**Kick-off: continuous rotation servo with angle feedback**

Builders of small wheeled robots, camera turntables and classroom machines want a standard-size servo that turns endlessly and reports its angle. Today they add a separate encoder and bracket. We plan 30,000 a year.

**Performance at 7.4 V**
- 60 rpm (360°/s) unloaded.
- 0.54 N m running, which is 2.2 kg on a 25 mm horn, and 1.72 N m at stall, for about 16 W input.
- Supply range 4 to 8.4 V.
- A jammed horn must not destroy it.
- Output backlash at most 0.5°.

**Fit**
- Drops into a 40.6 x 20.6 mm panel opening, with 31 mm free below the panel.
- Four M4 screws on 49.5 x 10 mm, centred on the opening. The output axis lies on the centreline, 14.7 mm in from one pair.
- Mounting ears within 60 mm overall.
- Standard 25-tooth horns, 5.9 mm, with an M3 screw. The spline's tip stands 17 ±0.2 mm above the panel face on which the ears rest.
- Mass at most 75 g with lead.

**Signals**
- 1500 µs stops; 1000 and 2000 µs give full speed each way.
- Angle as 0 to 3.3 V over every whole turn, with no dead zone.
- Lead at least 250 mm: ground, supply and command in a 2.54 mm three-way servo plug, feedback in a single plug. A 10 N tug must not reach the solder joints.

**Use**
- Dry and indoors; no sealing needed.
- Customers overload and break the transmission. They must be able to replace its broken parts without soldering.

**Cost:** at most 11 dollars from the factory.

We are a mid-sized actuator maker with machining, moulding and assembly. Nearby suppliers offer castings, pressings, sintered and metal-injected parts, springs, gear cutting, heat treatment, grinding, circuit assembly and motors.

# The design

Heights are from the underside of the bottom cover; x runs from the body's centre toward the motor end.

**1. What the horn puts into the case**
Stall sets the strength. At 1.72 N m a 25 mm horn pulls 1.72 / 0.025 = 69 N sideways on the spline. The body is 40.1 x 20.1 mm, which leaves 0.25 mm a side in the opening.

**2. A brushed motor and spur gears within 16 W**
16 W at 7.4 V is about 2.2 A. A 17 x 20 mm iron-core motor wound for 18,000 rpm gives 7.7 mN m at that current, and 60 rpm then needs 300:1. Any drag in the train would pull it below 60 rpm, so the winding has a tenth fewer turns, of thicker wire. It reaches 20,000 rpm and gives the same 7.7 mN m at 2.2 / 0.9 = 2.44 A and 7.4 x 0.9 = 6.66 V, which is still 16 W. A worm drive at about 40% efficiency would give 7.7 x 300 x 0.4 = 0.92 N m: too little. Spur gears at an estimated 79% give 1.82 N m. A brushless motor needs a three-phase driver, and the cost aim rules it out.

**3. 300:1 in a 20 mm width**
Three meshes would need 6.7:1 each. With 13 teeth of module 0.4 on the last pinion, its wheel would be 35 mm across. Four meshes fit: 45/9 x 50/11 x 49/12 x 42/13 = 299.8.

With each gear on its own shaft in a row, the motor would stand 11 + 9.15 + 9.15 + 8.1 = 37.4 mm from the output, outside the case. The train therefore folds back and forth between two fixed pins, at x = 1 and 10.15. The output is at -10 and the motor at 9.1.

**4. A pin where the motor shaft already stands**
The far pin lies only 1.05 mm from the motor's axis, so it cannot reach the deck. A hood over the motor pinion carries it, open on one side for the first wheel. The second wheel is a bell that turns round this hood. The first wheel, 13.86 mm across, passes the pin's boss with 0.32 mm to spare, so all the gears but the motor pinion drop in from above.

**5. Holding the output shaft in a short height**
The output runs in two ball bearings, 7.9 mm apart between middles. The mesh pushes with 1.72 / 0.0084 / cos 20° = 218 N, 1.25 mm above the lower bearing's middle. With the horn's 69 N at the spline's tip:
- upper: (218 x 1.25 + 69 x 14.4) / 7.9 = 160 N, of a static rating of 218 N;
- lower, with the horn pulling against the mesh: (218 x 6.65 + 69 x 6.5) / 7.9 = 240 N, of 440 N.

The lower bearing reaches up into the output wheel, over a boss on the deck. Wholly below the wheel it would take 2.5 mm more height. The boss sees 240 x 1.75 / 18.6 mm³ = 23 MPa, and ribs tie its foot to the walls.

**6. Hard teeth only where the load is**
The last mesh carries 205 N along the pitch circle, the third 72 N. I estimate flank pressures near 1,600 MPa at stall there, so these two meshes are case-hardened 16MnCr5. The first two stay below about 950 MPa, so the motor pinion, first wheel and first pinion are tempered 42CrMo4, which saves their case-hardening. The second wheel is case-hardened 16MnCr5 as well.

The compound gears run greased on 2 mm pins of hardened 100Cr6; ball bearings here would add bought parts and cost. A 2.5 mm pin would leave only 0.15 mm under the first pinion's teeth, against 0.4 mm now.

**7. An angle signal that never ends**
A potentiometer has a dead zone. A magnet on the output axis over a Hall sensor has none, and nothing rubs on a track. Its carrier snaps into the deck, and a springy tang drives it from a slot in the output gear. The gear can be lifted off while the magnet stays put over the chip.

**8. Three mouldings round one deck**
The case is PA6-GF30. Zinc die castings would turn an estimated 13 g of case into about 63 g and break the mass limit. Milled aluminium would need machining on every case, which the cost aim rules out. The middle case carries the gears above its deck and the motor and boards below. Four 2 x 32 mm screws from below clamp all three mouldings and reach 6 mm into the top cover.

**9. Wires that cross no moving part**
The main board lies flat beside the motor. Two leads go to the motor and three to the sensor board, with a turn of slack so that the main board can hang out for soldering. The 300 mm lead leaves through a grommet, which closing the case squeezes by 0.4 mm. The controller holds the motor to 2.44 A at any supply voltage, and the horn to 60 rpm by the angle signal. It cuts the drive after 2 s of stall.

**Making, at 30,000 a year**
- Case mouldings, grommet and magnet carrier: injection moulded, the case with draft and drawable seats.
- Wheels and pinions: turned and hobbed. In the three compound gears, the pinion's shortened teeth press into a broached wheel, so the torque does not rest on friction. The motor pinion is pressed on the motor's knurled shaft.
- Compound gear bores: honed after pressing, which closes them.
- Output gear: turned from bar, hobbed, hardened, ground at the bearing seats, and sorted by tooth thickness in steps of 0.005 mm.
- Pins: headed, hardened and ground. Bushes: turned brass.
- Label: die-cut PET, marked with the output gear's thickness step, by which spares are ordered. Boards: FR4, assembled outside.
- Bought: motor, bearings, magnet, screws, plugs and contacts.

**Assembly**
1. Press pinions into wheels; hone, wash and gauge the bores. Press the motor pinion onto its shaft and the lower bearing into the output gear.
2. Press the centre pin with its bush into the deck, and the far pin into the hood.
3. Glue the magnet into its carrier and snap the carrier in from below. Insert the motor and screw it down from above.
4. Stack the first gear, second gear, output gear and third gear; grease them.
5. Fit the top cover with its bearing and two bushes. Start with the thickest output gear, run the motor from its tags, and go one step thinner for as long as the train binds.
6. Hold the top cover on and turn the case over. Solder the servo lead and the sensor leads to the boards. Fit the sensor board, then the main board, and solder the motor leads last.
7. Seat the grommet, close the bottom cover and drive four screws. Stick on the label, fit the plugs and test.

For service, the four screws free the top cover, and the three compound gears and the output gear lift out; no wire is touched if the bottom cover, which they free too, is held on. The output gear also fits half a turn round, so the angle zero must be checked afterwards.

**Check against the brief**
- Speed: 20,000 / 299.8 = 67 rpm without drag, which the controller holds to 60 rpm. At 7.4 V the winding could give 7.7 / 0.9 = 8.6 mN m at standstill, so at 18,000 rpm it has 8.6 x (1 - 18,000 / 20,000) = 0.86 mN m for drag in the train. 60 rpm is met by calculation up to that drag, which is to be tested.
- Torque and input: 1.82 N m at stall, for 2.44 x 6.66 = 16 W, if the train reaches 79%; 1.72 N m needs 75%. This, 0.54 N m running and its heating are to be tested.
- Supply of 4 to 8.4 V: to be tested at both ends. Without a current limit, stall at 8.4 V could reach 1.82 / 0.9 x 8.4 / 7.4 = 2.3 N m. Tooth-end pressure, where the centre pin's bending crowds the load, is already an estimated 2,300 of 2,400 MPa at 1.72 N m. The limit of 2.44 A holds stall to 1.82 N m and this pressure to 2,300 x √(1.82 / 1.72) = 2,370 MPa. A train better than 81% would pass 2,400 MPa and need a lower limit, which the stall test must show. So small a margin on an estimate doesn't show that the teeth hold: the pressure has to be worked out closely, and the teeth of the third wheel and output gear crowned if it is too high.
- Jam: the 2 s cut-out is to be tested. A sudden jam at full speed also puts the rotor's momentum on the teeth, above stall torque. That peak has to be worked out; if it is too high, the train needs a slipping clutch, which the model lacks.
- Backlash: 0.35° at nominal sizes (0.21 teeth, 0.04 pins, 0.10 bearings). Pins with 0.010 to 0.020 mm of play would add 0.14 to 0.28° and bring it to about 0.6°. They are therefore ground for 0.003 to 0.013 mm, which limits backlash to 0.21 + 0.14 x 0.013 / 0.010 + 0.10 = 0.49°. The 0.01° left is 0.0015 mm at the output wheel's 8.4 mm radius, less than teeth and moulded centres vary, so the output gears are also sorted by tooth thickness, each case and its spares getting the thickest that runs freely. With steps of 0.005 mm, the last mesh then has at most 0.005 mm more than it needs to run, where the sum allows it 0.02 mm in all. But PA6-GF30 grows with moisture and heat: 0.2% on the 11 mm centre distance would add 2 x 0.022 x tan 20° = 0.016 mm and use this up. The growth has to be worked out before release, and the case may need a plastic that takes up less water. Free running at this small play, and the backlash then left, are to be tested.
- Opening (0.25 mm a side), screw pattern (4.5 mm holes on 49.5 x 10 mm) and horn (25 teeth, 5.9 mm, M3): met, but the soft grommet stands 5.3 mm beyond the body, and getting it through the opening is to be tested. Ears 54 mm of 60: met. Depth below the panel 27.6 mm of 31, including screw heads that stand 0.3 mm proud: met.
- Spline tip: 16.95 mm above the panel, up to 17.1 with end play: within 17 ±0.2 mm at nominal sizes, with 0.1 mm left for tolerances, which have yet to be summed.
- Mass: 65.5 g with its lead by estimate, within the limit of 75 g; to be weighed.
- Command and feedback signals: to be tested.
- Lead: 300 mm, of at least 250, with both plugs, met; the 10 N tug is to be tested.
- Dry indoor use: met; the case is unsealed.
- Transmission repair without soldering: met for the compound gears and the output gear. Missed for the motor pinion, which is pressed on; a broken one means a new motor with soldered leads. The motor's leads must plug into the main board instead, so that a motor with its pinion can be changed as a spare; room for the socket has to be worked out, and it adds cost. The two pins are pressed into the middle case; changing them is to be tested.
- Volume: moulds and bar work suit 30,000 a year.
- Cost: not costed; parts and work must be priced against the 11 dollars before release. The brushed motor, moulded case, plain pins and selective hardening serve it.

There is no holding brake, so a load can turn the horn when power is off.

The model below still has soldered motor leads, which hold up its release.

design.py (build123d, millimetres) builds the pieces and their assembly, and ends with product, the parts list, where each made piece names the folder of its shop programs. Its other words: bodies: what moves as one, the first standing still; joins: how the copies of a body hold; joints: a tree, each at 0 in the pose drawn; flexible: thin and springy; couples: gears, screws, belts and cables; cables: drawn only; order: each copy with the way it comes from, and how far; show: about six seconds of the product at work; yearly: how many are made in a year; spec: the ratings, loads, sizes and flows of such a product; drives: what moves each axis; tools: tool points with their payload. Part 1 of 2:

FILE: design.py
"""Standard-size continuous-rotation servo with angle feedback: 300:1 steel spur train, 25-tooth spline, four-wire lead."""
import functools
import math

from build123d import *


# ---- Case. Heights count from the underside of the bottom cover.
CASE_L, CASE_W, CASE_H = 40.1, 20.1, 38.8
CORNER_R = 1.2
DRAFT, BOSS_DRAFT = 0.5, 1
LOW_SEAM, TOP_SEAM = 7.2, 27.3
TOP_L, TOP_W = (size - 2 * (TOP_SEAM - LOW_SEAM) * math.tan(math.radians(DRAFT)) for size in (CASE_L, CASE_W))
WALL = 1.1
FIT = 0.05  # play a side between the mouldings
SNUG, SLIP, PIN_SLIP = 0.02, 0.01, 0.003  # on the diameter: interference of a moulded seat, play of what slides on a boss, and of what runs on a pin
LEAD_IN, INNER_R = 0.3, 0.35

# ---- Axes, all on the centre plane. Meshes: module, pinion teeth, wheel teeth, wheel width, profile shift, backlash.
MESH_1 = (0.3, 9, 45, 1.0, 0.4, 0.06)  # motor to first gear, whose wheel drops in past the far pin's boss
MESH_2 = (0.3, 11, 50, 1.5, 0.4, 0.03)  # first to second gear
MESH_3 = (0.3, 12, 49, 2.0, 0.4, 0.02)  # second to third gear
MESH_4 = (0.4, 13, 42, 4.0, 0.4, 0.02)  # third gear to output
PRESSURE_ANGLE = 20
PINION_BACKLASH = 0.01  # the rest comes off the wheel's teeth


def centres(mesh):
    return mesh[0] * (mesh[1] + mesh[2]) / 2


def ratio(mesh):
    return mesh[2] / mesh[1]


OUTPUT_X = -10
CENTRE_X = OUTPUT_X + centres(MESH_4)
FAR_X = CENTRE_X + centres(MESH_3)
MOTOR_X = CENTRE_X + centres(MESH_1)

# ---- Top cover
SHOULDER_NEAR, SHOULDER_PEAK, SHOULDER_FAR = 34.7, 37.2, 34.4
SHOULDER_R, EDGE_R = 0.4, 0.3
NOSE_X, NOSE_R = -9.4, 8.8
RIDGE_X, RIDGE_HALF = 12.8, 8.15  # where the far slope begins
PLATEAU_LEAN, SLOPE_ANGLE, SLOPE_R = 18, 39, 0.8
BOSS_D, BOSS_TOP_D, BOSS_H = 13.5, 12.4, 1.3
SHAFT_HOLE_D = 6.3
TAB_L, TAB_W, TAB_TOP, TAB_R = 54, 18.9, 30, 1.5  # the tabs stand back from the cover's sides
TAB_EDGE_R, TAB_ROOT_R = 0.15, 0.2
MOUNT_D, MOUNT_SLOT = 4.5, 2.6  # standard servo mounting pattern, 49.5 x 10
MOUNT_XS, MOUNT_PITCH = (OUTPUT_X - 14.7, OUTPUT_X + 34.8), 10
LABEL_X, LABEL_L, LABEL_W, LABEL_R, LABEL_T = 7.5, 8.8, 13.3, 0.5, 0.1
LABEL_PLAY = 0.1
GATE_X, GATE_D, GATE_DEPTH = 5, 2.6, 0.25
GEAR_ROOM_R, GEAR_ROOM_END = 8.95, 18.85
ROOF, SKIN, ROOM_CORNER_R = 1.1, 1, 0.4

# ---- Case screws
SCREW_D, SCREW_L, SCREW_HEAD_D, SCREW_HEAD_H = 2, 32, 3.8, 1.6
SCREW_X, SCREW_Y = CASE_L / 2 - 2.5, CASE_W / 2 - 2.5
SCREWS = [(sx * SCREW_X, sy * SCREW_Y) for sx in (-1, 1) for sy in (-1, 1)]
SCREW_HOLE_D, PILOT_D, PILOT_EXTRA = 2.2, 1.7, 0.6
COLUMN_R = 2

# ---- Bottom cover
FLOOR = 1.2
TAPER_H, TAPER_ANGLE = 2.8, 20
RELIEF_R, RELIEF_H = 2.3, 1.3
BASE = SCREW_HEAD_H - RELIEF_H  # the servo stands on its screw heads

# ---- Middle case
DECK_UNDER, DECK_TOP = 23, 24.7
LIP_T, LIP_H = 0.8, 0.8  # rim that locates the top cover
WHEEL_PLAY = 0.2
PARTITION_T, BAY_END_X = 1, 3.3
GAP_W, GAP_H = 5, 2.2  # in the partition's foot, over the transistor at the main board's edge
HOOD_R, HOOD_UNDER, HOOD_T, HOOD_TOP = 3.8, 27.7, 1.2, 31.1  # carries the far pin over the motor pinion
PIN_BOSS_D = 3.8
FOOT_D = 7.4  # foot of the lower bearing's boss, on which its inner ring stands
BRACE_T, BRACE_PITCH, BRACE_TOP = 1.2, 3.6, 27.6  # tie that foot to the walls against 240 N at stall
RIB_W, RIB_Y = 1.2, 7.7  # ribs and posts that clamp the main board
RIB_XS = (-SCREW_X + COLUMN_R + RIB_W / 2 + FIT, -2.6)
PIP_D, PIP_H = 0.8, 0.3  # pips that crush under the main board to take up tolerance
KEY_X = BAY_END_X - RIB_W / 2 - FIT  # with the posts, locates the bottom cover in the middle case

# ---- Gear train: height of each wheel's underside
FIRST_Z, SECOND_Z, OUTPUT_Z, THIRD_Z = 25.6, 27.05, 29.1, 33.6
GREASE_GAP, END_PLAY = 0.05, 0.25  # under each gear, and in all on each axis
FIRST_PINION_TOP, TRAIN_TOP = 28.95, 35.8
BELL_D, BELL_BORE, BELL_TOP, BELL_WEB = 10.4, 8.4, 33.1, 1.8
FIRST_STUB_D, SECOND_STUB_D, THIRD_STUB_D = 3.5, 3.8, 5.4  # shortened pinion teeth, pressed into the wheels
THRUST_D = 3.6
PRESS = 0.01  # interference of the stubs, whose teeth carry the torque; it closes the bore, which is honed after pressing
STUB_LEAD, STUB_MOUTH = 0.2, 0.2  # chamfer on a stub's end, and how much wider than the stub its wheel is countersunk
BREAK = 0.1  # edge break of turned pieces
BORE_D, BORE_LEAD = 2, 0.15  # bore of the pinions and bushes, reamed to H6, and the chamfer where the pin enters
PIN_D, CENTRE_PIN_L, FAR_PIN_L, PIN_CHAMFER = BORE_D - PIN_SLIP, 13.7, 8.5, 0.3  # ground to +0 -0.004, so a honed gear has 0.003 to 0.013 of play
PIN_FOOT_D = BORE_D + 0.01  # the centre pin's foot, pressed into the deck's bush
PIN_END_PLAY = 0.3
BUSH_D, BUSH_L, BUSH_PROUD, BUSH_BOSS_D = 4, 1.8, 0.2, 6
BUSH_PRESS = 0.04  # the knurl's crests bite 0.2 more into the nylon; drawn smooth
LOW_BUSH_Z, TOP_BUSH_Z = FIRST_Z - BUSH_L, TRAIN_TOP - GREASE_GAP + END_PLAY
FAR_PIN_Z = TOP_BUSH_Z + BUSH_L - PIN_END_PLAY - FAR_PIN_L
MOTOR_PINION_Z, MOTOR_PINION_L, MOTOR_PINION_BORE = 24.7, 2.5, 1.45  # the shaft's knurl cuts into the bore

# ---- Output shaft
SPLINE_TEETH, SPLINE_D, SPLINE_TOP, SPLINE_L = 25, 5.9, 44.25, 3.6  # standard 25T servo spline
SPLINE_ROOT_D, SPLINE_LAND, SPLINE_CHAMFER = 5.3, 0.18, 0.3  # straight flanks, with this land at tip and root
NECK_D, NECK_L = 5.15, 0.4
THREAD_D, THREAD_PITCH, THREAD_L, THREAD_MOUTH_D = 3, 0.5, 6, 3.6  # for the M3 x 6 horn screw
TAP_DRILL_D, TAP_DRILL_L, DRILL_ANGLE = 2.5, 7.5, 140
SHOULDER_D, SHOULDER_FILLET, OUTPUT_PLAY = 6.6, 0.5, 0.15  # the shaft's end play lies over this shoulder
# Open ball bearings: bore, outside, width, thickness of a ring. Each has one ring that slides onto its seat, so no press goes through the balls.
UPPER_BEARING = (6, 10, 2.5, 0.45)  # MR106: 160 N at stall, of a static rating of 218
LOWER_BEARING = (6, 13, 3.5, 1)  # 618/6: 240 N at stall, of a static rating of 440
UPPER_BEARING_Z, LOWER_BEARING_Z = 36.5, 28.1
RING_RELIEF, UPPER_RELIEF_D, LOWER_RELIEF_D = 0.25, 8.8, 11.5  # keeps each shoulder off the other ring
JOURNAL_D, RECESS_D = UPPER_BEARING[0] - 0.005, LOWER_BEARING[1] - 0.005  # ground to h5, which slides, and K6, a light press
SKIRT_D = 14.8  # round the lower bearing, under the wheel
SLOT_L, SLOT_W, SLOT_DEPTH, SLOT_MOUTH_D = 2.9, 1.8, 2.4, 3.6  # drives the magnet carrier
BEARING_BOSS_TOP = 30.8
SHOULDER_Z = UPPER_BEARING_Z - OUTPUT_PLAY
SLOT_Z = LOWER_BEARING_Z + LOWER_BEARING[2] + RING_RELIEF

# ---- Angle sensor. The magnet's carrier snaps into the deck and stays there when the output gear is lifted.
MAGNET_D, MAGNET_H, MAGNET_Z = 6, 2.5, 19
CUP_D, CUP_H, STEM_D, STEM_HOLE_D = 7.8, 3.5, 3.3, 3.6
SLIT_W, SLIT_Z = 1.2, 24.4  # parts the stem into two springy legs
BARB_D, BARB_W, BARB_LAND, CARRIER_PLAY = 4.1, 1.4, 0.2, 0.1  # the barbs hang on the boss, and keep the magnet off the chip
TANG_L, TANG_SPRING = 2.2, 0.15  # the tang slides in the gear's slot, which bends each leg in by this much
BOARD_T = 1
SENSOR_TOP, SENSOR_L, SENSOR_W, SENSOR_EAR_R = 16.4, 12, 10, 2.4  # the chip lies 0.85 below the magnet
SENSOR_SCREWS, SENSOR_SCREW_L, POST_D = [(0, -6.2), (0, 6.2)], 7, 4
PEG_D, PEG_H, PEG_X, PEG_POST_D = 1.2, 1.5, 3.3, 2.2  # two pegs beside the screws centre the board, one way round only
PEGS, PEG_HOLE_D = [(PEG_X, y) for _, y in SENSOR_SCREWS], PEG_D + 2 * FIT
SENSOR_PADS = [(4.7, y) for y in (-1.6, 0, 1.6)]  # ground, 3.3 V, angle

# ---- Main board
MAIN_X0, MAIN_X1, MAIN_W, MAIN_Z, BOARD_R = -18.7, 0.2, 17.4, 9.5, 0.6
LEAD_PADS = [(-13.2, y) for y in (-2.7, -0.9, 0.9, 2.7)]  # ground, supply, command, feedback
LINK_PADS = [(-17.2, y) for _, y in SENSOR_PADS]
MOTOR_PADS = [(-1.2, -5.5), (-1.2, 5.5)]
POWER_HOLE_D, SIGNAL_HOLE_D = 0.8, 0.6

# ---- Motor
MOTOR_D, MOTOR_L, MOTOR_POCKET_D, MOTOR_POCKET_L = 17, 20, 17.5, 18.7  # the pocket runs on to the end wall
MOTOR_BOSS_D, MOTOR_BOSS_H, MOTOR_SHAFT_D = 5, 1.2, 1.5
MOTOR_SCREWS, MOTOR_SCREW_D, MOTOR_SCREW_L, MOTOR_HOLE_D = [(0, -5.5), (0, 5.5)], 1.6, 3, 1.8
MOTOR_THREAD_L, SPOT_FACE_D, SPOT_FACE_Z = 2.5, 3.5, 24.25  # the screws engage 1.75
TAG_W, TAG_T, TAG_H = 1.5, 0.3, 1.5

# ---- Lead and grommet
LEAD_Z, WIRE_D = 5.3, 1.4
MOTOR_WIRE_D, LINK_WIRE_D = 1, 0.7
COLLAR_W, COLLAR_H, COLLAR_L = 7.4, 4, 1.3
SLEEVE_ROOT, SLEEVE_TIP, SLEEVE_L = (7, 3.2), (6.8, 2.6), 4
GROMMET_R = 0.5
NOTCH_W, NOTCH_Z, NECK_SQUEEZE = 6.8, 4, 0.4  # closing the case squeezes the neck's rubber by 18% onto the lead
FLANGE_W, FLANGE_H, FLANGE_L = 8.8, 4.6, 1
PLUG_PITCH, PLUG_L, PLUG_T, PIN_MOUTH = 2.54, 14, 2.54, 0.9  # standard servo plugs for 0.64 square pins
CONTACT_W, CONTACT_L, CONTACT_Y = 1.6, 11, 2  # crimp contacts inside the plugs
LANCE_Y, LANCE_L, LANCE_W, LANCE_H = 6, 3, 0.8, 0.4
COIL_X, COIL_R, COIL_TOP, COIL_TURNS = -92, 12, 6.2, 2.75  # the rest of the 300 long lead lies coiled

ON_BASE, FROM_BACK = (Align.CENTER, Align.CENTER, Align.MIN), (Align.CENTER, Align.MAX, Align.CENTER)


def level(z):
    return Plane.XY.offset(z)


def tan(degrees):
    return math.tan(math.radians(degrees))


def tip_d(module, teeth, shift, *_):
    return module * (teeth + 2 + 2 * shift)


def root_d(module, teeth, shift, *_):
    return module * (teeth - 2.5 + 2 * shift)


def pinion_of(mesh):
    return mesh[0], mesh[1], mesh[4], PINION_BACKLASH


def wheel_of(mesh):
    return mesh[0], mesh[2], -mesh[4], round(mesh[5] - PINION_BACKLASH, 2)


def teeth_outline(module, teeth, shift, backlash, outside=None):
    """Involute teeth, the first of them centred on +x."""
    angle = PRESSURE_ANGLE
    base_r = module * teeth / 2 * math.cos(math.radians(angle))
    root_r, tip_r = root_d(module, teeth, shift) / 2, (outside or tip_d(module, teeth, shift)) / 2
    start_r = max(root_r, base_r)

    def flank(r, side, tooth=0):
        pressure = math.acos(base_r / max(r, base_r))
        half = (math.pi / 2 + 2 * shift * tan(angle) - backlash / module) / teeth + tan(angle) - math.radians(angle) - math.tan(pressure) + pressure
        turn = 2 * math.pi * tooth / teeth + side * half
        return r * math.cos(turn), r * math.sin(turn)

    with BuildLine(mode=Mode.PRIVATE) as tooth:
        for side in (-1, 1):
            Spline([flank(start_r + (tip_r - start_r) * share, side) for share in (0, 0.15, 0.4, 0.7, 1)])
            if start_r > root_r:
                Line(flank(root_r, side), flank(start_r, side))
        ThreePointArc(flank(tip_r, -1), flank(tip_r, 0), flank(tip_r, 1))
        ThreePointArc(flank(root_r, 1), flank(root_r, 0, 0.5), flank(root_r, -1, 1))
    outline = Face(Wire([edge.rotate(Axis.Z, 360 * k / teeth) for k in range(teeth) for edge in tooth.edges()]))
    return outline if outline.normal_at().Z > 0 else -outline


def half_section(points):
    """The face that is revolved about z, from (radius, height) corners."""
    with BuildSketch(Plane.XZ, mode=Mode.PRIVATE) as section:
        with BuildLine():
            Polyline(points, close=True)
        make_face()
    return section.sketch


def corner_blocks(places, radius):
    """Blocks that fill the case's corners, round about each screw on the inner side."""
    size = 12
    with BuildSketch(mode=Mode.PRIVATE) as blocks:
        with Locations([(x + math.copysign(size / 2 - radius, x), y + math.copysign(size / 2 - radius, y)) for x, y in places]):
            RectangleRounded(size, size, radius)
    return blocks.sketch


def gear_room_plan(inset=0):
    """Inside of the top cover: round about the output wheel, with screw columns at the far end."""
    with BuildSketch(mode=Mode.PRIVATE) as plan:
        with Locations((OUTPUT_X, 0)):
            Circle(GEAR_ROOM_R - inset)
            Rectangle(GEAR_ROOM_END - inset - OUTPUT_X, 2 * (GEAR_ROOM_R - inset), align=(Align.MIN, Align.CENTER))
        add(corner_blocks(SCREWS[2:], COLUMN_R + inset), mode=Mode.SUBTRACT)
        offset(amount=-ROOM_CORNER_R, kind=Kind.INTERSECTION)
        offset(amount=ROOM_CORNER_R)
    return plan.sketch


def motor_pocket_plan(inset=0):
    with BuildSketch(mode=Mode.PRIVATE) as plan:
        with Locations((MOTOR_X + (MOTOR_POCKET_L - MOTOR_POCKET_D) / 2, 0)):
            SlotOverall(MOTOR_POCKET_L - 2 * inset, MOTOR_POCKET_D - 2 * inset)
    return plan.sketch


def bay_plan(end_x, inset=0, motor=True):
    """Inside of the case at the lower seam: the board bay as far as end_x, and the motor pocket."""
    with BuildSketch(mode=Mode.PRIVATE) as plan:
        start = -CASE_L / 2 + WALL + inset
        with Locations((start, 0)):
            Rectangle(end_x - start, CASE_W - 2 * (WALL + inset), align=(Align.MIN, Align.CENTER))
        add(corner_blocks(SCREWS[:2], COLUMN_R + inset), mode=Mode.SUBTRACT)
        if motor:
            add(motor_pocket_plan(inset))
    return plan.sketch


def rib_plan(xs, outer_y, width, inner_y=RIB_Y):
    """Pairs of ribs on the side walls."""
    with BuildSketch(mode=Mode.PRIVATE) as plan:
        with Locations([(x, side * (inner_y + outer_y) / 2) for x in xs for side in (-1, 1)]):
            Rectangle(width, outer_y - inner_y)
    return plan.sketch


def plateau(inset, top):
    """The raised part of the top cover, with its round nose and its sloped far end."""
    foot = TOP_SEAM
    grow = (CASE_H - foot) * tan(PLATEAU_LEAN) - inset
    side_r = (RIDGE_X - NOSE_X) ** 2 / (2 * (NOSE_R - RIDGE_HALF))
    end_x = CASE_L
    end_y = NOSE_R - side_r + math.sqrt((side_r + grow) ** 2 - (end_x - NOSE_X) ** 2)
    with BuildPart(mode=Mode.PRIVATE) as body:
        with BuildSketch(level(foot)):
            with BuildLine():
                ThreePointArc((NOSE_X, NOSE_R + grow), (NOSE_X - NOSE_R - grow, 0), (NOSE_X, -NOSE_R - grow))
                for side in (-1, 1):
                    TangentArc((NOSE_X, side * (NOSE_R + grow)), (end_x, side * end_y), tangent=(1, 0))
                Line((end_x, -end_y), (end_x, end_y))
            make_face()
        extrude(amount=top - foot, taper=PLATEAU_LEAN)
        slope = Plane((RIDGE_X, 0, CASE_H), z_dir=(tan(SLOPE_ANGLE), 0, 1)).offset(-inset)
        split(bisect_by=slope, keep=Keep.BOTTOM)
        face = max(body.faces(), key=lambda f: f.normal_at().dot(slope.z_dir))
        fillet([e for e in face.edges() if abs(e.center().Y) > 1], SLOPE_R)
        fillet(body.faces().sort_by(Axis.Z)[-1].edges(), EDGE_R)
    return body.part


@functools.cache
def top_skin():
    """The outside of the top cover as one solid."""
    with BuildPart(mode=Mode.PRIVATE) as skin:
        with BuildSketch(level(TOP_SEAM)):
            RectangleRounded(TOP_L, TOP_W, CORNER_R)
        extrude(amount=CASE_H - TOP_SEAM, taper=DRAFT)
        with BuildSketch(Plane.XZ):
            with BuildLine():
                near, peak, far = (-CASE_L / 2, SHOULDER_NEAR), (OUTPUT_X, SHOULDER_PEAK), (CASE_L / 2, SHOULDER_FAR)
                TangentArc(peak, near, tangent=(-1, 0))
                TangentArc(peak, far, tangent=(1, 0))
                Polyline(near, (near[0], 0), (far[0], 0), far)
            make_face()
        extrude(amount=CASE_W, both=True, mode=Mode.INTERSECT)
        fillet([e for e in skin.edges() if e.bounding_box().min.Z > TAB_TOP and not (abs(e.center().X - OUTPUT_X) + abs(e.center().Y) < 0.01)], SHOULDER_R)
        with BuildPart():
            add(plateau(0, CASE_H))
            with BuildSketch(level(TAB_TOP)):
                RectangleRounded(TOP_L - 2 * EDGE_R, TOP_W - 2 * EDGE_R, CORNER_R)
            extrude(amount=CASE_H, mode=Mode.INTERSECT)
        with Locations((OUTPUT_X, 0, CASE_H)):
            Cone(BOSS_D / 2, BOSS_TOP_D / 2, BOSS_H, align=ON_BASE)
        fillet(skin.edges().sort_by(Axis.Z)[-1], EDGE_R / 2)
        with BuildPart() as tabs:
            with BuildSketch(level(TOP_SEAM)):
                RectangleRounded(TAB_L, TAB_W, TAB_R)
                for x in MOUNT_XS:
                    with Locations((x, -MOUNT_PITCH / 2), (x, MOUNT_PITCH / 2)):
                        Circle(MOUNT_D / 2, mode=Mode.SUBTRACT)
                        Rectangle(MOUNT_D, MOUNT_SLOT, align=(Align.MIN if x > 0 else Align.MAX, Align.CENTER), mode=Mode.SUBTRACT)
            extrude(amount=TAB_TOP - TOP_SEAM, taper=DRAFT)
            fillet(tabs.faces().sort_by(Axis.Z)[-1].edges(), TAB_EDGE_R)
        fillet([e for e in skin.edges() if abs(e.center().Z - TAB_TOP) + abs(e.center().Y) < 0.01 and abs(e.center().X) < CASE_L / 2], TAB_ROOT_R)
        with BuildSketch(level(CASE_H)):
            with Locations((LABEL_X, 0)):
                RectangleRounded(LABEL_L + 2 * LABEL_PLAY, LABEL_W + 2 * LABEL_PLAY, LABEL_R + LABEL_PLAY)
        extrude(amount=-LABEL_T, mode=Mode.SUBTRACT)
        with Locations((GATE_X, 0, CASE_H - LABEL_T)):
            Cone(GATE_D / 2 - GATE_DEPTH, GATE_D / 2, GATE_DEPTH, align=(Align.CENTER, Align.CENTER, Align.MAX), mode=Mode.SUBTRACT)
    return skin.part


def pocket(plan, mouth, floor, draft):
    """A drafted room with a rounded floor edge."""
    with BuildPart(mode=Mode.PRIVATE) as room:
        with BuildSketch(level(mouth)):
            add(plan)
        extrude(amount=floor - mouth, taper=draft)
        fillet(min(room.faces(), key=lambda face: abs(face.center().Z - floor)).edges(), INNER_R)
    return room.part


def seat(d, mouth, floor, lead_in=LEAD_IN):
    """Half section of a blind round seat with a lead-in at its mouth."""
    way = math.copysign(1, floor - mouth)
    return [(0, mouth), (d / 2 + lead_in, mouth), (d / 2, mouth + way * lead_in), (d / 2, floor), (0, floor)]


def turned(points, x=0, y=0):
    """A round solid from its half section, upright at x, y."""
    with BuildPart(mode=Mode.PRIVATE) as solid:
        revolve(half_section(points), Axis.Z)
    return Pos(x, y) * solid.part


def make_top_cover():
    ceiling = CASE_H - ROOF
    with BuildPart() as cover:
        add(top_skin())
        with BuildPart(mode=Mode.SUBTRACT):  # gear room
            with BuildSketch(level(TOP_SEAM)):
                add(gear_room_plan())
            extrude(amount=CASE_H - TOP_SEAM, taper=DRAFT)
            add(plateau(SKIN, ceiling), mode=Mode.INTERSECT)
        with BuildSketch(level(ceiling)):  # bearing ring and bush bosses
            with Locations((OUTPUT_X, 0)):
                Circle(UPPER_BEARING[1] / 2 + WALL)
            with Locations((CENTRE_X, 0), (FAR_X, 0)):
                Circle(BUSH_BOSS_D / 2)
        mouth = TOP_BUSH_Z + BUSH_PROUD
        extrude(amount=mouth - ceiling, taper=BOSS_DRAFT)
        _, bearing_d, bearing_w, _ = UPPER_BEARING
        shoulder, relief_r = UPPER_BEARING_Z + bearing_w, UPPER_RELIEF_D / 2
        add(turned(seat(bearing_d - SNUG, mouth, shoulder)[:-1] + [(relief_r, shoulder), (relief_r, shoulder + RING_RELIEF), (SHAFT_HOLE_D / 2, shoulder + RING_RELIEF), (SHAFT_HOLE_D / 2, SPLINE_TOP), (0, SPLINE_TOP)], OUTPUT_X), mode=Mode.SUBTRACT)
        for x in (CENTRE_X, FAR_X):
            add(turned(seat(BUSH_D, mouth, TOP_BUSH_Z + BUSH_L, LEAD_IN / 2), x), mode=Mode.SUBTRACT)
        for x, y in SCREWS:  # pilot holes
            add(turned(seat(PILOT_D, TOP_SEAM, RELIEF_H + SCREW_L + PILOT_EXTRA, LEAD_IN / 2), x, y), mode=Mode.SUBTRACT)
    return cover.part


def make_middle_case():
    ledge = MAIN_Z + BOARD_T
    first_r, second_r = (tip_d(*wheel_of(mesh)) / 2 + WHEEL_PLAY for mesh in (MESH_1, MESH_2))
    with BuildPart() as case:
        with BuildSketch(level(LOW_SEAM)):
            RectangleRounded(CASE_L, CASE_W, CORNER_R)
        extrude(amount=TOP_SEAM - LOW_SEAM, taper=DRAFT)
        # Locating rim and gear well
        with BuildSketch(level(TOP_SEAM)):
            add(gear_room_plan(FIT))
        extrude(amount=LIP_H, taper=3)
        add(pocket(gear_room_plan(FIT + LIP_T), TOP_SEAM + LIP_H, DECK_TOP, BOSS_DRAFT), mode=Mode.SUBTRACT)
        with BuildSketch(level(SECOND_Z - 2 * WHEEL_PLAY)):
            with Locations((FAR_X, 0)):
                Circle(second_r)
        extrude(amount=MESH_2[3], taper=-BOSS_DRAFT, mode=Mode.SUBTRACT)
        # Boss for the lower bearing, braced to the walls
        boss_top, boss_r = BEARING_BOSS_TOP, (LOWER_BEARING[0] - SLIP) / 2
        with BuildSketch(level(DECK_TOP)):
            with Locations((OUTPUT_X, 0)):
                with GridLocations(BRACE_PITCH, 0, 2, 1):
                    Rectangle(BRACE_T, CASE_W)
                Rectangle(CASE_W, BRACE_T, align=(Align.MAX, Align.CENTER))
                Circle(GEAR_ROOM_R - LIP_T / 2, mode=Mode.INTERSECT)
        extrude(amount=BRACE_TOP - DECK_TOP, taper=BOSS_DRAFT)
        foot_r = FOOT_D / 2 + (LOWER_BEARING_Z - DECK_TOP) * tan(DRAFT)
        add(turned([(0, DECK_TOP), (foot_r, DECK_TOP), (FOOT_D / 2, LOWER_BEARING_Z), (boss_r, LOWER_BEARING_Z), (boss_r, boss_top - LEAD_IN), (boss_r - LEAD_IN, boss_top), (0, boss_top)], OUTPUT_X))
        # Hub for the centre pin's bush
        with BuildSketch(level(DECK_TOP)):
            with Locations((CENTRE_X, 0)):
                Circle(BUSH_BOSS_D / 2)
        extrude(amount=FIRST_Z - BUSH_PROUD - DECK_TOP, taper=BOSS_DRAFT)
        add(turned(seat(BUSH_D, FIRST_Z - BUSH_PROUD, LOW_BUSH_Z, LEAD_IN / 2), CENTRE_X), mode=Mode.SUBTRACT)
        # Hood over the motor pinion; it stands clear of the first wheel and is open toward it
        with BuildSketch(level(DECK_TOP)):
            with Locations((FAR_X, 0)):
                Circle(HOOD_R)
            with Locations((CENTRE_X, 0)):
                Circle(first_r, mode=Mode.SUBTRACT)
        extrude(amount=HOOD_UNDER + HOOD_T - DECK_TOP, taper=DRAFT)
        with BuildSketch(level(HOOD_UNDER + HOOD_T)):
            with Locations((FAR_X, 0)):
                Circle(PIN_BOSS_D / 2)
        extrude(amount=HOOD_TOP - HOOD_UNDER - HOOD_T, taper=DRAFT)
        add(turned(seat(PIN_D - SNUG, HOOD_TOP, FAR_PIN_Z, BORE_LEAD), FAR_X), mode=Mode.SUBTRACT)
        # Board bay, partition, ribs and motor pocket
        add(pocket(bay_plan(BAY_END_X, motor=False), LOW_SEAM, DECK_UNDER, DRAFT), mode=Mode.SUBTRACT)
        with BuildSketch(level(DECK_UNDER + LEAD_IN)):
            with Locations((MOTOR_X, 0)):
                Circle(MOTOR_POCKET_D / 2 + PARTITION_T + 0.1)
            add(rib_plan(RIB_XS, CASE_W / 2, RIB_W + 0.4))
            Rectangle(CASE_L - WALL, CASE_W - WALL, mode=Mode.INTERSECT)
        extrude(amount=ledge - DECK_UNDER - LEAD_IN, taper=DRAFT)
        with BuildSketch(level(ledge)):
            with Locations((MOTOR_X - MOTOR_POCKET_D / 2, 0)):
                Rectangle(4 * PARTITION_T, GAP_W)
        extrude(amount=GAP_H, taper=BOSS_DRAFT, mode=Mode.SUBTRACT)
        add(pocket(motor_pocket_plan(), LOW_SEAM, DECK_UNDER, DRAFT), mode=Mode.SUBTRACT)
        # Posts and pegs for the sensor board, tied to the side walls
        for x, y in SENSOR_SCREWS:
            with BuildSketch(level(DECK_UNDER)):
                with Locations((OUTPUT_X + x, y)):
                    Circle(POST_D / 2 + 0.05)
                    Rectangle(POST_D / 2, CASE_W / 2 - WALL / 2 - abs(y), align=(Align.CENTER, Align.MIN if y > 0 else Align.MAX))
                    Rectangle(PEG_X, RIB_W, align=(Align.MIN, Align.CENTER))
                with Locations((OUTPUT_X + PEG_X, y)):
                    Circle(PEG_POST_D / 2)
            extrude(amount=SENSOR_TOP - DECK_UNDER, taper=DRAFT)
            tip = SENSOR_TOP - PEG_H
            add(turned([(0, SENSOR_TOP), (PEG_D / 2, SENSOR_TOP), (PEG_D / 2, tip + LEAD_IN), (PEG_D / 2 - LEAD_IN, tip), (0, tip)], OUTPUT_X + PEG_X, y))
            add(turned(seat(PILOT_D, SENSOR_TOP, SENSOR_TOP - BOARD_T + SENSOR_SCREW_L + PILOT_EXTRA, LEAD_IN / 2), OUTPUT_X + x, y), mode=Mode.SUBTRACT)
        # Holes through the deck
        add(turned(pinion_pocket(), MOTOR_X), mode=Mode.SUBTRACT)
        with BuildSketch(level(DECK_UNDER)):
            with Locations((OUTPUT_X, 0)):
                Circle(STEM_HOLE_D / 2)
            with Locations([(MOTOR_X + x, y) for x, y in MOTOR_SCREWS]):
                Circle(MOTOR_HOLE_D / 2)
        extrude(amount=boss_top - DECK_UNDER, taper=DRAFT, mode=Mode.SUBTRACT)
        with Locations((OUTPUT_X, 0, DECK_UNDER)):
            Cone(STEM_HOLE_D / 2 + LEAD_IN, STEM_HOLE_D / 2 - LEAD_IN, 2 * LEAD_IN, align=ON_BASE, mode=Mode.SUBTRACT)
        with Locations([(MOTOR_X + x, y, SPOT_FACE_Z) for x, y in MOTOR_SCREWS]):
            Cylinder(SPOT_FACE_D / 2, DECK_TOP - SPOT_FACE_Z, align=ON_BASE, mode=Mode.SUBTRACT)
        waist = SCREW_HOLE_D / 2  # the screw holes widen both ways from the ledge's level
        for x, y in SCREWS:
            add(turned([(0, LOW_SEAM), (waist + (ledge - LOW_SEAM) * tan(DRAFT), LOW_SEAM), (waist, ledge), (waist + (TOP_SEAM - ledge) * tan(DRAFT), TOP_SEAM), (0, TOP_SEAM)], x, y), mode=Mode.SUBTRACT)
    return case.part


def pinion_pocket():
    """Half section of the room for the motor's front boss and pinion."""
    r = MOTOR_BOSS_D / 2 + FIT
    return [(0, DECK_UNDER), (r + LEAD_IN, DECK_UNDER), (r, DECK_UNDER + LEAD_IN), (r - 0.07, HOOD_UNDER), (0, HOOD_UNDER)]


def notch():
    """The grommet's place in the end wall, with a lead-in that its collar hides."""
    half = NOTCH_W / 2
    side = [(half, NOTCH_Z), (half, LOW_SEAM - 2 * LEAD_IN), (half + LEAD_IN, LOW_SEAM)]
    with BuildPart(mode=Mode.PRIVATE) as room:
        with BuildSketch(Plane.YZ.offset(-CASE_L / 2)):
            Polygon(*side, *[(-y, z) for y, z in reversed(side)], align=None)
        extrude(amount=2 * WALL, both=True)
    return room.part


def make_bottom_cover():
    with BuildPart() as cover:
        with BuildSketch(level(LOW_SEAM)):
            RectangleRounded(CASE_L, CASE_W, CORNER_R)
        extrude(amount=TAPER_H - LOW_SEAM, taper=DRAFT)
        extrude(cover.faces().sort_by(Axis.Z)[0], amount=TAPER_H, taper=TAPER_ANGLE)
        with BuildSketch(level(RELIEF_H)):
            add(corner_blocks(SCREWS, RELIEF_R))
        extrude(amount=-RELIEF_H, mode=Mode.SUBTRACT)
        fillet([e for e in cover.edges() if 0.1 < e.center().Z < RELIEF_H - 0.1 and (abs(e.center().X) > SCREW_X + 1 or abs(e.center().Y) > SCREW_Y + 1)], 0.5)
        fillet(cover.faces().sort_by(Axis.Z)[0].edges(), EDGE_R)
        # The room inside
        shelf = RELIEF_H + FLOOR
        with BuildSketch(level(LOW_SEAM)):
            add(bay_plan(SCREW_X - COLUMN_R))
        extrude(amount=shelf - LOW_SEAM, taper=DRAFT, mode=Mode.SUBTRACT)
        with BuildSketch(mode=Mode.PRIVATE) as sump:
            add(bay_plan(SCREW_X - COLUMN_R, WALL / 2))
            add(corner_blocks(SCREWS, RELIEF_R + 1), mode=Mode.SUBTRACT)
        add(pocket(sump.sketch, shelf, FLOOR, BOSS_DRAFT), mode=Mode.SUBTRACT)
        # Ribs that go on as posts: they locate the cover and hold the main board up
        with BuildSketch(level(FLOOR)):
            add(rib_plan((*RIB_XS, KEY_X), CASE_W / 2 - WALL + 0.3, RIB_W + 0.4, RIB_Y - 0.2))
        extrude(amount=LOW_SEAM - FLOOR, taper=BOSS_DRAFT)
        with BuildSketch(level(LOW_SEAM)):
            add(rib_plan((*RIB_XS, KEY_X), CASE_W / 2 - WALL - FIT, RIB_W))
        extrude(amount=MAIN_Z - PIP_H - LOW_SEAM, taper=3)
        with Locations([(x, side * (RIB_Y + CASE_W / 2 - WALL - FIT) / 2, MAIN_Z - PIP_H) for x in RIB_XS for side in (-1, 1)]):
            Cone(PIP_D / 2, PIP_D / 5, PIP_H, align=ON_BASE)
        add(notch(), mode=Mode.SUBTRACT)
        with Locations([(x, y, LOW_SEAM) for x, y in SCREWS]):
            Hole(SCREW_HOLE_D / 2, LOW_SEAM)
    return cover.part


def make_label():
    with BuildPart() as label:
        with BuildSketch():
            RectangleRounded(LABEL_L, LABEL_W, LABEL_R)
        extrude(amount=LABEL_T)
    return label.part


def make_grommet():
    """Its origin lies in the case's outer face; the lead runs along x."""
    neck_l = WALL + 0.1
    with BuildPart() as grommet:
        with BuildSketch(Plane.YZ):
            RectangleRounded(COLLAR_W, COLLAR_H, GROMMET_R)
        extrude(amount=-COLLAR_L)
        fillet(grommet.faces().sort_by(Axis.X)[0].edges(), EDGE_R - 0.05)
        for x, size in ((-COLLAR_L, SLEEVE_ROOT), (-COLLAR_L - SLEEVE_L, SLEEVE_TIP)):
            with BuildSketch(Plane.YZ.offset(x)):
                RectangleRounded(*size, GROMMET_R)
        loft(ruled=True)
        fillet(grommet.faces().sort_by(Axis.X)[0].edges(), EDGE_R - 0.05)
        with BuildSketch(Plane.YZ):  # neck
            with Locations((0, (LOW_SEAM + NOTCH_Z) / 2 - LEAD_Z)):
                Rectangle(NOTCH_W, LOW_SEAM - NOTCH_Z + NECK_SQUEEZE)
        extrude(amount=neck_l)
        with BuildSketch(Plane.YZ.offset(neck_l)):  # inner flange
            RectangleRounded(FLANGE_W, FLANGE_H, GROMMET_R)
        extrude(amount=FLANGE_L)
        with BuildSketch(Plane.YZ):
            SlotOverall(4 * WIRE_D, WIRE_D)
        extrude(amount=COLLAR_L + SLEEVE_L, both=True, mode=Mode.SUBTRACT)
    return grommet.part


# ---- Gears. Each stands on z = 0, but the output gear's skirt reaches below it. The pinions' teeth go on, shortened, into a toothed hole in their wheel.
def tube_section(bore, outside, length, edge=BREAK):
    r, big = bore / 2, outside / 2
    return [(r, 0), (big - edge, 0), (big, edge), (big, length - edge), (big - edge, length), (r, length)]


def led_bore(section):
    """A tube's section with a chamfer at the lower end of its bore."""
    r = section[0][0]
    return [(r + BORE_LEAD, 0), *section[1:], (r, BORE_LEAD)]


def stub_hole(mesh, stub_d):
    return teeth_outline(*pinion_of(mesh)[:3], PINION_BACKLASH + PRESS / 2, stub_d - PRESS)


def stub_mouth(stub_d, z, way):
    """The countersink, from height z that way, which leads a stub's teeth into their wheel."""
    r = (stub_d + STUB_MOUTH) / 2
    return turned([(0, z), (r, z), (0, z + way * r)])


def pinion(mesh, section):
    with BuildPart() as gear:
        extrude(teeth_outline(*pinion_of(mesh), outside=tip_d(*pinion_of(mesh)) + 0.02), amount=max(z for _, z in section))
        revolve(half_section(led_bore(section)), Axis.Z, mode=Mode.INTERSECT)
    return gear.part


def stub_pinion_section(mesh, stub_d, stub_l, length):
    """Stub downward."""
    r, tip = BORE_D / 2, tip_d(*pinion_of(mesh)) / 2
    return [(r, 0), (stub_d / 2 - STUB_LEAD, 0), (stub_d / 2, STUB_LEAD), (stub_d / 2, stub_l), (tip, stub_l), (tip, length - BREAK), (tip - BREAK, length), (r, length)]


SECOND_PINION_Z, THIRD_PINION_Z = HOOD_TOP + GREASE_GAP, FIRST_PINION_TOP + GREASE_GAP


def first_pinion_section():
    return stub_pinion_section(MESH_2, FIRST_STUB_D, MESH_1[3], FIRST_PINION_TOP - FIRST_Z)


def second_pinion_section():
    return stub_pinion_section(MESH_3, SECOND_STUB_D, BELL_TOP - SECOND_PINION_Z, TRAIN_TOP - SECOND_PINION_Z)


def third_pinion_section():
    """Stub upward, ending in a thrust collar."""
    r, tip, stub = BORE_D / 2, tip_d(*pinion_of(MESH_4)) / 2, THIRD_STUB_D / 2
    shoulder, length = THIRD_Z - THIRD_PINION_Z, TRAIN_TOP - THIRD_PINION_Z
    end = shoulder + MESH_3[3]
    return [(r, 0), (tip - BREAK, 0), (tip, BREAK), (tip, shoulder), (stub, shoulder), (stub, end - STUB_LEAD), (stub - STUB_LEAD, end), (THRUST_D / 2, end), (THRUST_D / 2, length), (r, length)]


def motor_pinion_section():
    return tube_section(MOTOR_PINION_BORE, tip_d(*pinion_of(MESH_1)), MOTOR_PINION_L)


def bush_section():
    return tube_section(BORE_D, BUSH_D + BUSH_PRESS, BUSH_L, 0.15)


def pin_section(length):
    return tube_section(0, PIN_D, length, PIN_CHAMFER)


def centre_pin_section():
    """A pin with a foot as long as the bush that it is pressed into."""
    foot_r, foot_l = PIN_FOOT_D / 2, BUSH_L - BORE_LEAD
    return [(0, 0), (foot_r - BREAK, 0), (foot_r, PIN_CHAMFER), (foot_r, foot_l), (PIN_D / 2, foot_l), *pin_section(CENTRE_PIN_L)[3:]]


def make_first_wheel():
    with BuildPart() as wheel:
        extrude(teeth_outline(*wheel_of(MESH_1)), amount=MESH_1[3])
        extrude(stub_hole(MESH_2, FIRST_STUB_D), amount=MESH_1[3], mode=Mode.SUBTRACT)
        add(stub_mouth(FIRST_STUB_D, MESH_1[3], -1), mode=Mode.SUBTRACT)
    return wheel.part


def make_second_wheel():
    """A bell that covers the hood, toothed at its rim."""
    height = BELL_TOP - SECOND_Z
    with BuildPart() as wheel:
        Cylinder(BELL_D / 2, height, align=ON_BASE)
        chamfer(wheel.edges().sort_by(Axis.Z)[-1], LEAD_IN)
        extrude(stub_hole(MESH_3, SECOND_STUB_D), amount=height, mode=Mode.SUBTRACT)
        add(stub_mouth(SECOND_STUB_D, height, -1), mode=Mode.SUBTRACT)
        extrude(teeth_outline(*wheel_of(MESH_2)), amount=MESH_2[3])
        Cylinder(BELL_BORE / 2, height - BELL_WEB, align=ON_BASE, mode=Mode.SUBTRACT)
    return wheel.part


def make_third_wheel():
    with BuildPart() as wheel:
        extrude(teeth_outline(*wheel_of(MESH_3)), amount=MESH_3[3])
        extrude(stub_hole(MESH_4, THIRD_STUB_D), amount=MESH_3[3], mode=Mode.SUBTRACT)
        add(stub_mouth(THIRD_STUB_D, 0, 1), mode=Mode.SUBTRACT)
    return wheel.part


def make_motor_pinion():
    return pinion(MESH_1, motor_pinion_section())


def make_first_pinion():
    return pinion(MESH_2, first_pinion_section())


def make_second_pinion():
    return pinion(MESH_3, second_pinion_section())


def make_third_pinion():
    return pinion(MESH_4, third_pinion_section())


def spline_corners():
    """The corners of the spline's section, tooth by tooth."""
    pitch, tip, root = 360 / SPLINE_TEETH, math.degrees(SPLINE_LAND / SPLINE_D), math.degrees(SPLINE_LAND / SPLINE_ROOT_D)
    tooth = [(SPLINE_ROOT_D, root - pitch / 2), (SPLINE_D, -tip), (SPLINE_D, tip), (SPLINE_ROOT_D, pitch / 2 - root)]
    return [tuple(Vector(size / 2, 0).rotate(Axis.Z, k * pitch + turn))[:2] for k in range(SPLINE_TEETH) for size, turn in tooth]


def make_output_gear():
    top, width, foot = SPLINE_TOP - OUTPUT_Z, MESH_4[3], LOWER_BEARING_Z - OUTPUT_Z
    journal_r, journal_z = JOURNAL_D / 2, SHOULDER_Z - OUTPUT_Z
    spline_z, slot_z, recess_z = top - SPLINE_L, SLOT_Z - OUTPUT_Z, foot + LOWER_BEARING[2]
    with BuildPart() as gear:
        # Spline, with its ends chamfered
        with BuildSketch(level(spline_z)):
            Polygon(*spline_corners(), align=None)
        extrude(amount=SPLINE_L)
        revolve(half_section(tube_section(0, SPLINE_D + 2 * BREAK, SPLINE_L, SPLINE_CHAMFER + BREAK + BREAK / 2)).moved(Pos(0, 0, spline_z)), Axis.Z, mode=Mode.INTERSECT)
        # Neck, journal and bearing shoulder
        journal_top = spline_z - NECK_L
        revolve(half_section([(0, width), (SHOULDER_D / 2, width), (SHOULDER_D / 2, journal_z), (journal_r, journal_z), (journal_r, journal_top - LEAD_IN), (journal_r - BREAK, journal_top), (NECK_D / 2, journal_top), (NECK_D / 2, spline_z), (0, spline_z)]), Axis.Z)
        # Wheel and skirt, with the lower bearing's recess and the carrier's slot
        extrude(teeth_outline(*wheel_of(MESH_4)), amount=width)
        fillet([e for e in gear.edges().filter_by(GeomType.CIRCLE) if abs(e.radius - SHOULDER_D / 2) + abs(e.center().Z - width) < 0.01], SHOULDER_FILLET)
        with BuildSketch():
            Circle(SKIRT_D / 2)
        extrude(amount=foot)
        relief_r, mouth_r = LOWER_RELIEF_D / 2, SLOT_MOUTH_D / 2
        revolve(half_section(seat(RECESS_D, foot, recess_z)[:-1] + [(relief_r, recess_z), (relief_r, slot_z), (mouth_r, slot_z), (0, slot_z + mouth_r)]), Axis.Z, mode=Mode.SUBTRACT)
        with BuildSketch(level(slot_z)):
            SlotOverall(SLOT_L, SLOT_W)
        extrude(amount=SLOT_DEPTH, mode=Mode.SUBTRACT)
        # Tapped hole
        drill_r, drill_z = TAP_DRILL_D / 2, top - TAP_DRILL_L
        revolve(half_section(seat(THREAD_D, top, top - THREAD_L, (THREAD_MOUTH_D - THREAD_D) / 2)[:-1] + [(drill_r, top - THREAD_L), (drill_r, drill_z), (0, drill_z - drill_r / tan(DRILL_ANGLE / 2))]), Axis.Z, mode=Mode.SUBTRACT)
    return gear.part


def make_pin_bush():
    with BuildPart() as bush:
        revolve(half_section(led_bore(bush_section())), Axis.Z)
    return bush.part


def make_centre_pin():
    with BuildPart() as pin:
        revolve(half_section(centre_pin_section()), Axis.Z)
    return pin.part


def make_far_pin():
    with BuildPart() as pin:
        revolve(half_section(pin_section(FAR_PIN_L)), Axis.Z)
    return pin.part


def make_magnet_carrier():
    barb_z, stem_top, slit_z = BEARING_BOSS_TOP + CARRIER_PLAY - MAGNET_Z, SLOT_Z - CARRIER_PLAY - MAGNET_Z, SLIT_Z - MAGNET_Z
    cup_r, stem_r, barb_r = CUP_D / 2, STEM_D / 2, BARB_D / 2
    with BuildPart() as carrier:
        # Barbs, stem and cup
        revolve(half_section([(0, barb_z), (barb_r, barb_z), (barb_r, barb_z + BARB_LAND), (stem_r - BREAK, stem_top), (0, stem_top)]), Axis.Z)
        Box(CUP_D, BARB_W, 2 * stem_top, mode=Mode.INTERSECT)
        revolve(half_section([(0, 0), (cup_r, 0), (cup_r, CUP_H - BREAK), (stem_r + LEAD_IN, CUP_H), (stem_r, CUP_H + LEAD_IN), (stem_r, stem_top), (0, stem_top)]), Axis.Z)
        # Tang, and the slit between the legs
        with BuildSketch(level(stem_top)):
            SlotOverall(SLOT_L + 2 * TANG_SPRING, SLOT_W)
        extrude(amount=TANG_L)
        chamfer(carrier.faces().sort_by(Axis.Z)[-1].edges(), LEAD_IN)
        with BuildSketch(Plane.XZ):
            with Locations((0, stem_top + TANG_L)):
                SlotOverall(2 * (stem_top + TANG_L - slit_z), SLIT_W, rotation=90)
        extrude(amount=STEM_D, both=True, mode=Mode.SUBTRACT)
        revolve(half_section(seat(MAGNET_D + 2 * FIT, 0, MAGNET_H, LEAD_IN / 2)), Axis.Z, mode=Mode.SUBTRACT)
    return carrier.part


def make_main_board():
    with BuildPart() as board:
        with BuildSketch() as outline:
            with Locations((MAIN_X0, 0)):
                Rectangle(MAIN_X1 - MAIN_X0, MAIN_W, align=(Align.MIN, Align.CENTER))
            add(corner_blocks(SCREWS[:2], COLUMN_R + 0.2), mode=Mode.SUBTRACT)
            fillet([v for v in outline.vertices() if abs(v.Y) > SCREW_Y + 1 or v.X < -SCREW_X - 1], BOARD_R)
            with Locations(LEAD_PADS + MOTOR_PADS):
                Circle(POWER_HOLE_D / 2, mode=Mode.SUBTRACT)
            with Locations(LINK_PADS):
                Circle(SIGNAL_HOLE_D / 2, mode=Mode.SUBTRACT)
        extrude(amount=BOARD_T)
    return board.part


def make_sensor_board():
    with BuildPart() as board:
        with BuildSketch() as outline:
            RectangleRounded(SENSOR_L, SENSOR_W, BOARD_R)
            with Locations(((SENSOR_L / 2 - SENSOR_EAR_R) / 2, 0)):
                RectangleRounded(SENSOR_L / 2 + SENSOR_EAR_R, math.dist(*SENSOR_SCREWS) + 2 * SENSOR_EAR_R, SENSOR_EAR_R)
            fillet([v for v in outline.vertices() if abs(v.X + SENSOR_EAR_R) + abs(abs(v.Y) - SENSOR_W / 2) < 0.01], 1)
            with Locations(PEGS):
                Circle(PEG_HOLE_D / 2, mode=Mode.SUBTRACT)
            with Locations(SENSOR_SCREWS):
                Circle(SCREW_HOLE_D / 2, mode=Mode.SUBTRACT)
            with Locations(SENSOR_PADS):
                Circle(SIGNAL_HOLE_D / 2, mode=Mode.SUBTRACT)
        extrude(amount=BOARD_T)
    return board.part


# ---- Bought parts
def make_motor():
    """Can, end cap and solder tags; the front face is at z = 0."""
    r, cap, boss_r = MOTOR_D / 2, 2, MOTOR_BOSS_D / 2
    with BuildPart() as motor:
        revolve(half_section([(0, MOTOR_BOSS_H), (boss_r - 0.3, MOTOR_BOSS_H), (boss_r, MOTOR_BOSS_H - 0.3), (boss_r, 0), (r - 0.6, 0), (r, -0.6), (r, cap - MOTOR_L), (r - 0.2, cap - MOTOR_L), (r - 0.2, -MOTOR_L), (boss_r, -MOTOR_L), (boss_r - 0.4, -MOTOR_L - 1), (0, -MOTOR_L - 1)]), Axis.Z)
        with Locations([(0, y, -MOTOR_L) for _, y in MOTOR_PADS]):
            Box(TAG_W, TAG_T, TAG_H, align=(Align.CENTER, Align.CENTER, Align.MAX))
        with Locations(MOTOR_SCREWS):
            Hole(MOTOR_SCREW_D / 2, MOTOR_THREAD_L)
        with Locations((0, 0, MOTOR_BOSS_H)):
            Hole(MOTOR_SHAFT_D / 2 + 0.02, MOTOR_BOSS_H + MOTOR_L)
    return motor.part


def make_motor_shaft():
    length = MOTOR_PINION_Z + MOTOR_PINION_L - DECK_UNDER + MOTOR_L - GREASE_GAP
    with BuildPart() as shaft:
        revolve(half_section(tube_section(0, MOTOR_SHAFT_D, length)).moved(Pos(0, 0, GREASE_GAP - MOTOR_L)), Axis.Z)
    return shaft.part


def inner_ring(bore, _, width, ring_t):
    with BuildPart() as ring:
        revolve(half_section(tube_section(bore, bore + 2 * ring_t, width, 0.05)), Axis.Z)
    return ring.part


def outer_ring(bore, outside, width, ring_t):
    r, land, inset = outside / 2, bore / 2 + ring_t + 0.03, 0.3
    with BuildPart() as ring:
        revolve(half_section([(land, inset), (r - ring_t, inset), (r - ring_t, 0), (r - BREAK, 0), (r, BREAK), (r, width - BREAK), (r - BREAK, width), (r - ring_t, width), (r - ring_t, width - inset), (land, width - inset)]), Axis.Z)
    return ring.part


def make_inner_ring():
    return inner_ring(*UPPER_BEARING)


def make_outer_ring():
    return outer_ring(*UPPER_BEARING)

def make_lower_inner_ring():
    return inner_ring(*LOWER_BEARING)


def make_lower_outer_ring():
    return outer_ring(*LOWER_BEARING)


def make_magnet():
    with BuildPart() as magnet:
        revolve(half_section(tube_section(0, MAGNET_D, MAGNET_H, 0.2)), Axis.Z)
    return magnet.part


def pan_screw(d, length, head_d, head_h, point):
    with BuildPart() as screw:
        Cylinder(head_d / 2, head_h, align=ON_BASE)
        fillet(screw.edges().sort_by(Axis.Z)[-1], 0.4 * head_h)
        revolve(half_section([(0, 0), (d / 2, 0), (d / 2, point - length), (d / 2 - point / 2, -length), (0, -length)]), Axis.Z)
        for turn in (0, 90):  # cross recess
            with BuildSketch(Plane.XZ.rotated((0, 0, turn))):
                Polygon((-0.55 * d, head_h), (-0.15 * d, 0.25 * head_h), (0.15 * d, 0.25 * head_h), (0.55 * d, head_h), align=None)
            extrude(amount=0.12 * d, both=True, mode=Mode.SUBTRACT)
    return screw.part


def make_case_screw():
    return pan_screw(SCREW_D, SCREW_L, SCREW_HEAD_D, SCREW_HEAD_H, 1.6)


def make_sensor_screw():
    return pan_screw(SCREW_D, SENSOR_SCREW_L, SCREW_HEAD_D, SCREW_HEAD_H, 1.6)


def make_motor_screw():
    return pan_screw(MOTOR_SCREW_D, MOTOR_SCREW_L, 3.2, 1.3, 0.3)


def plug(ways, collar):
    """A plug's housing; the wires enter at y = 0 and it points to -y."""
    with BuildPart() as housing:
        Box(ways * PLUG_PITCH, PLUG_L, PLUG_T, align=FROM_BACK)
        if collar:
            chamfer(housing.edges().filter_by(Axis.Y).group_by(Axis.Z)[-1], 0.5)  # keys it in its socket
            Box(ways * PLUG_PITCH + 0.4, collar, PLUG_T, align=FROM_BACK)
        with GridLocations(PLUG_PITCH, 0, ways, 1):
            Box(CONTACT_W + 2 * FIT, CONTACT_Y + CONTACT_L, CONTACT_W + 2 * FIT, align=FROM_BACK, mode=Mode.SUBTRACT)
            Box(PIN_MOUTH, PLUG_L, PIN_MOUTH, align=FROM_BACK, mode=Mode.SUBTRACT)
            with Locations((0, -LANCE_Y, -PLUG_T / 2)):  # window for the contact's lance
                Box(LANCE_W + 0.5, LANCE_L, PLUG_T / 2, align=FROM_BACK, mode=Mode.SUBTRACT)
    return housing.part


def make_crimp_contact():
    """A folded channel of thin strip for a square pin, with a springy locking lance."""
    half, strip = CONTACT_W / 2, 0.2
    with BuildPart() as contact:
        with Locations((0, -CONTACT_Y, 0)):
            Box(CONTACT_W, CONTACT_L, CONTACT_W, align=FROM_BACK)
            with Locations((0, 0, strip)):
                Box(CONTACT_W - 2 * strip, CONTACT_L, CONTACT_W, align=FROM_BACK, mode=Mode.SUBTRACT)
        with Locations((0, -LANCE_Y, -half)):
            Box(LANCE_W, LANCE_L, CONTACT_W, align=FROM_BACK, mode=Mode.SUBTRACT)
        root = -LANCE_Y - LANCE_L
        with BuildSketch(Plane.YZ):
            Polygon((root, -half), (-LANCE_Y, -half - LANCE_H), (-LANCE_Y, strip - half - LANCE_H), (root, strip - half), align=None)
        extrude(amount=LANCE_W / 2 - 0.05, both=True)
    return contact.part


def make_servo_plug():
    return plug(3, 4.5)


def make_feedback_plug():
    return plug(1, 0)


# ---- Places
def spot(x, y, z):
    return [x, y, BASE + z]


def at(x, y, z, turn=0, flip=False):
    return Location(spot(x, y, z), (180 * flip, 0, turn))


def meshed(wheel_turn, mesh, toward):
    """The turn at which a pinion fits its wheel; it lies in the direction toward from the wheel."""
    return toward + 180 + 180 / mesh[1] - (wheel_turn - toward) * ratio(mesh)


THIRD_TURN = meshed(0, MESH_4, 0) % (360 / MESH_4[1])
SECOND_TURN = meshed(THIRD_TURN, MESH_3, 0) % (360 / MESH_3[1])
FIRST_TURN = meshed(SECOND_TURN, MESH_2, 180) % (360 / MESH_2[1])
MOTOR_TURN = meshed(FIRST_TURN, MESH_1, 0) % (360 / MESH_1[1])
PLUG_X, PLUG_Y, PLUG_Z = COIL_X + COIL_R, PLUG_L / 2, PLUG_T / 2 - BASE
CONTACT_XS = [PLUG_X + PLUG_PITCH * k for k in (1.5, 0.5, -0.5, -2)]


def lead_wire(k):
    """One of the four wires, from its pad through the grommet and the coil to its plug."""
    y = (k - 1.5) * WIRE_D
    pad_x, pad_y = LEAD_PADS[k]
    way = [(spot(pad_x, pad_y, MAIN_Z), [0, 0, -1]), (spot(pad_x - (MAIN_Z - LEAD_Z), y, LEAD_Z), [-1, 0, 0]), (spot(-CASE_L / 2 - COLLAR_L - SLEEVE_L, y, LEAD_Z), [-1, 0, 0])]
    quarters = round(4 * COIL_TURNS)
    for q in range(quarters + 1):
        sin, cos = round(math.sin(q * math.pi / 2)), round(math.cos(q * math.pi / 2))
        way.append((spot(COIL_X - (COIL_R - y) * sin, COIL_R - (COIL_R - y) * cos, COIL_TOP + (PLUG_Z - COIL_TOP) * q / quarters), [-cos, sin, 0]))
    way[-1:] = [(spot(CONTACT_XS[k], PLUG_Y + reach, PLUG_Z), [0, -1, 0]) for reach in (1, -CONTACT_Y)]
    return [["case", point, direction] for point, direction in way]


def motor_wire(k):
    (x, y), z, bend = MOTOR_PADS[k], DECK_UNDER - MOTOR_L - TAG_H + MOTOR_WIRE_D / 2 + 0.2, 3.5
    way = [(spot(x, y, MAIN_Z), [0, 0, -1]), (spot(x, y, z + bend), [0, 0, -1]), (spot(x + bend, y, z), [1, 0, 0]), (spot(MOTOR_X - TAG_W / 2, y, z), [1, 0, 0])]
    return [["case", point, direction] for point, direction in way]


def link_wire(k):
    """From the sensor board to the main board, with one turn of slack that lets the main board hang out of the case."""
    (x0, y), (x1, _) = SENSOR_PADS[k], LINK_PADS[k]
    high, low, bend = SENSOR_TOP - BOARD_T, MAIN_Z + BOARD_T, 3 * LINK_WIRE_D
    radius = bend + k * LINK_WIRE_D
    middle_x, middle_y, drop = (OUTPUT_X + x0 + x1) / 2, -bend - LINK_WIRE_D, high - low - 2 * bend
    way = [(spot(OUTPUT_X + x0, y, high), [0, 0, -1]), (spot(OUTPUT_X + x0 - bend, y, high - bend), [-1, 0, 0])]
    for q in range(5):
        sin, cos = round(math.sin(q * math.pi / 2)), round(math.cos(q * math.pi / 2))
        way.append((spot(middle_x - radius * sin, middle_y + radius * cos, high - bend - drop * min(max((q - 1) / 2, 0), 1)), [-cos, -sin, 0]))
    way += [(spot(x1 + bend, y, low + bend), [-1, 0, 0]), (spot(x1, y, low), [0, 0, -1])]
    return [["case", point, direction] for point, direction in way]
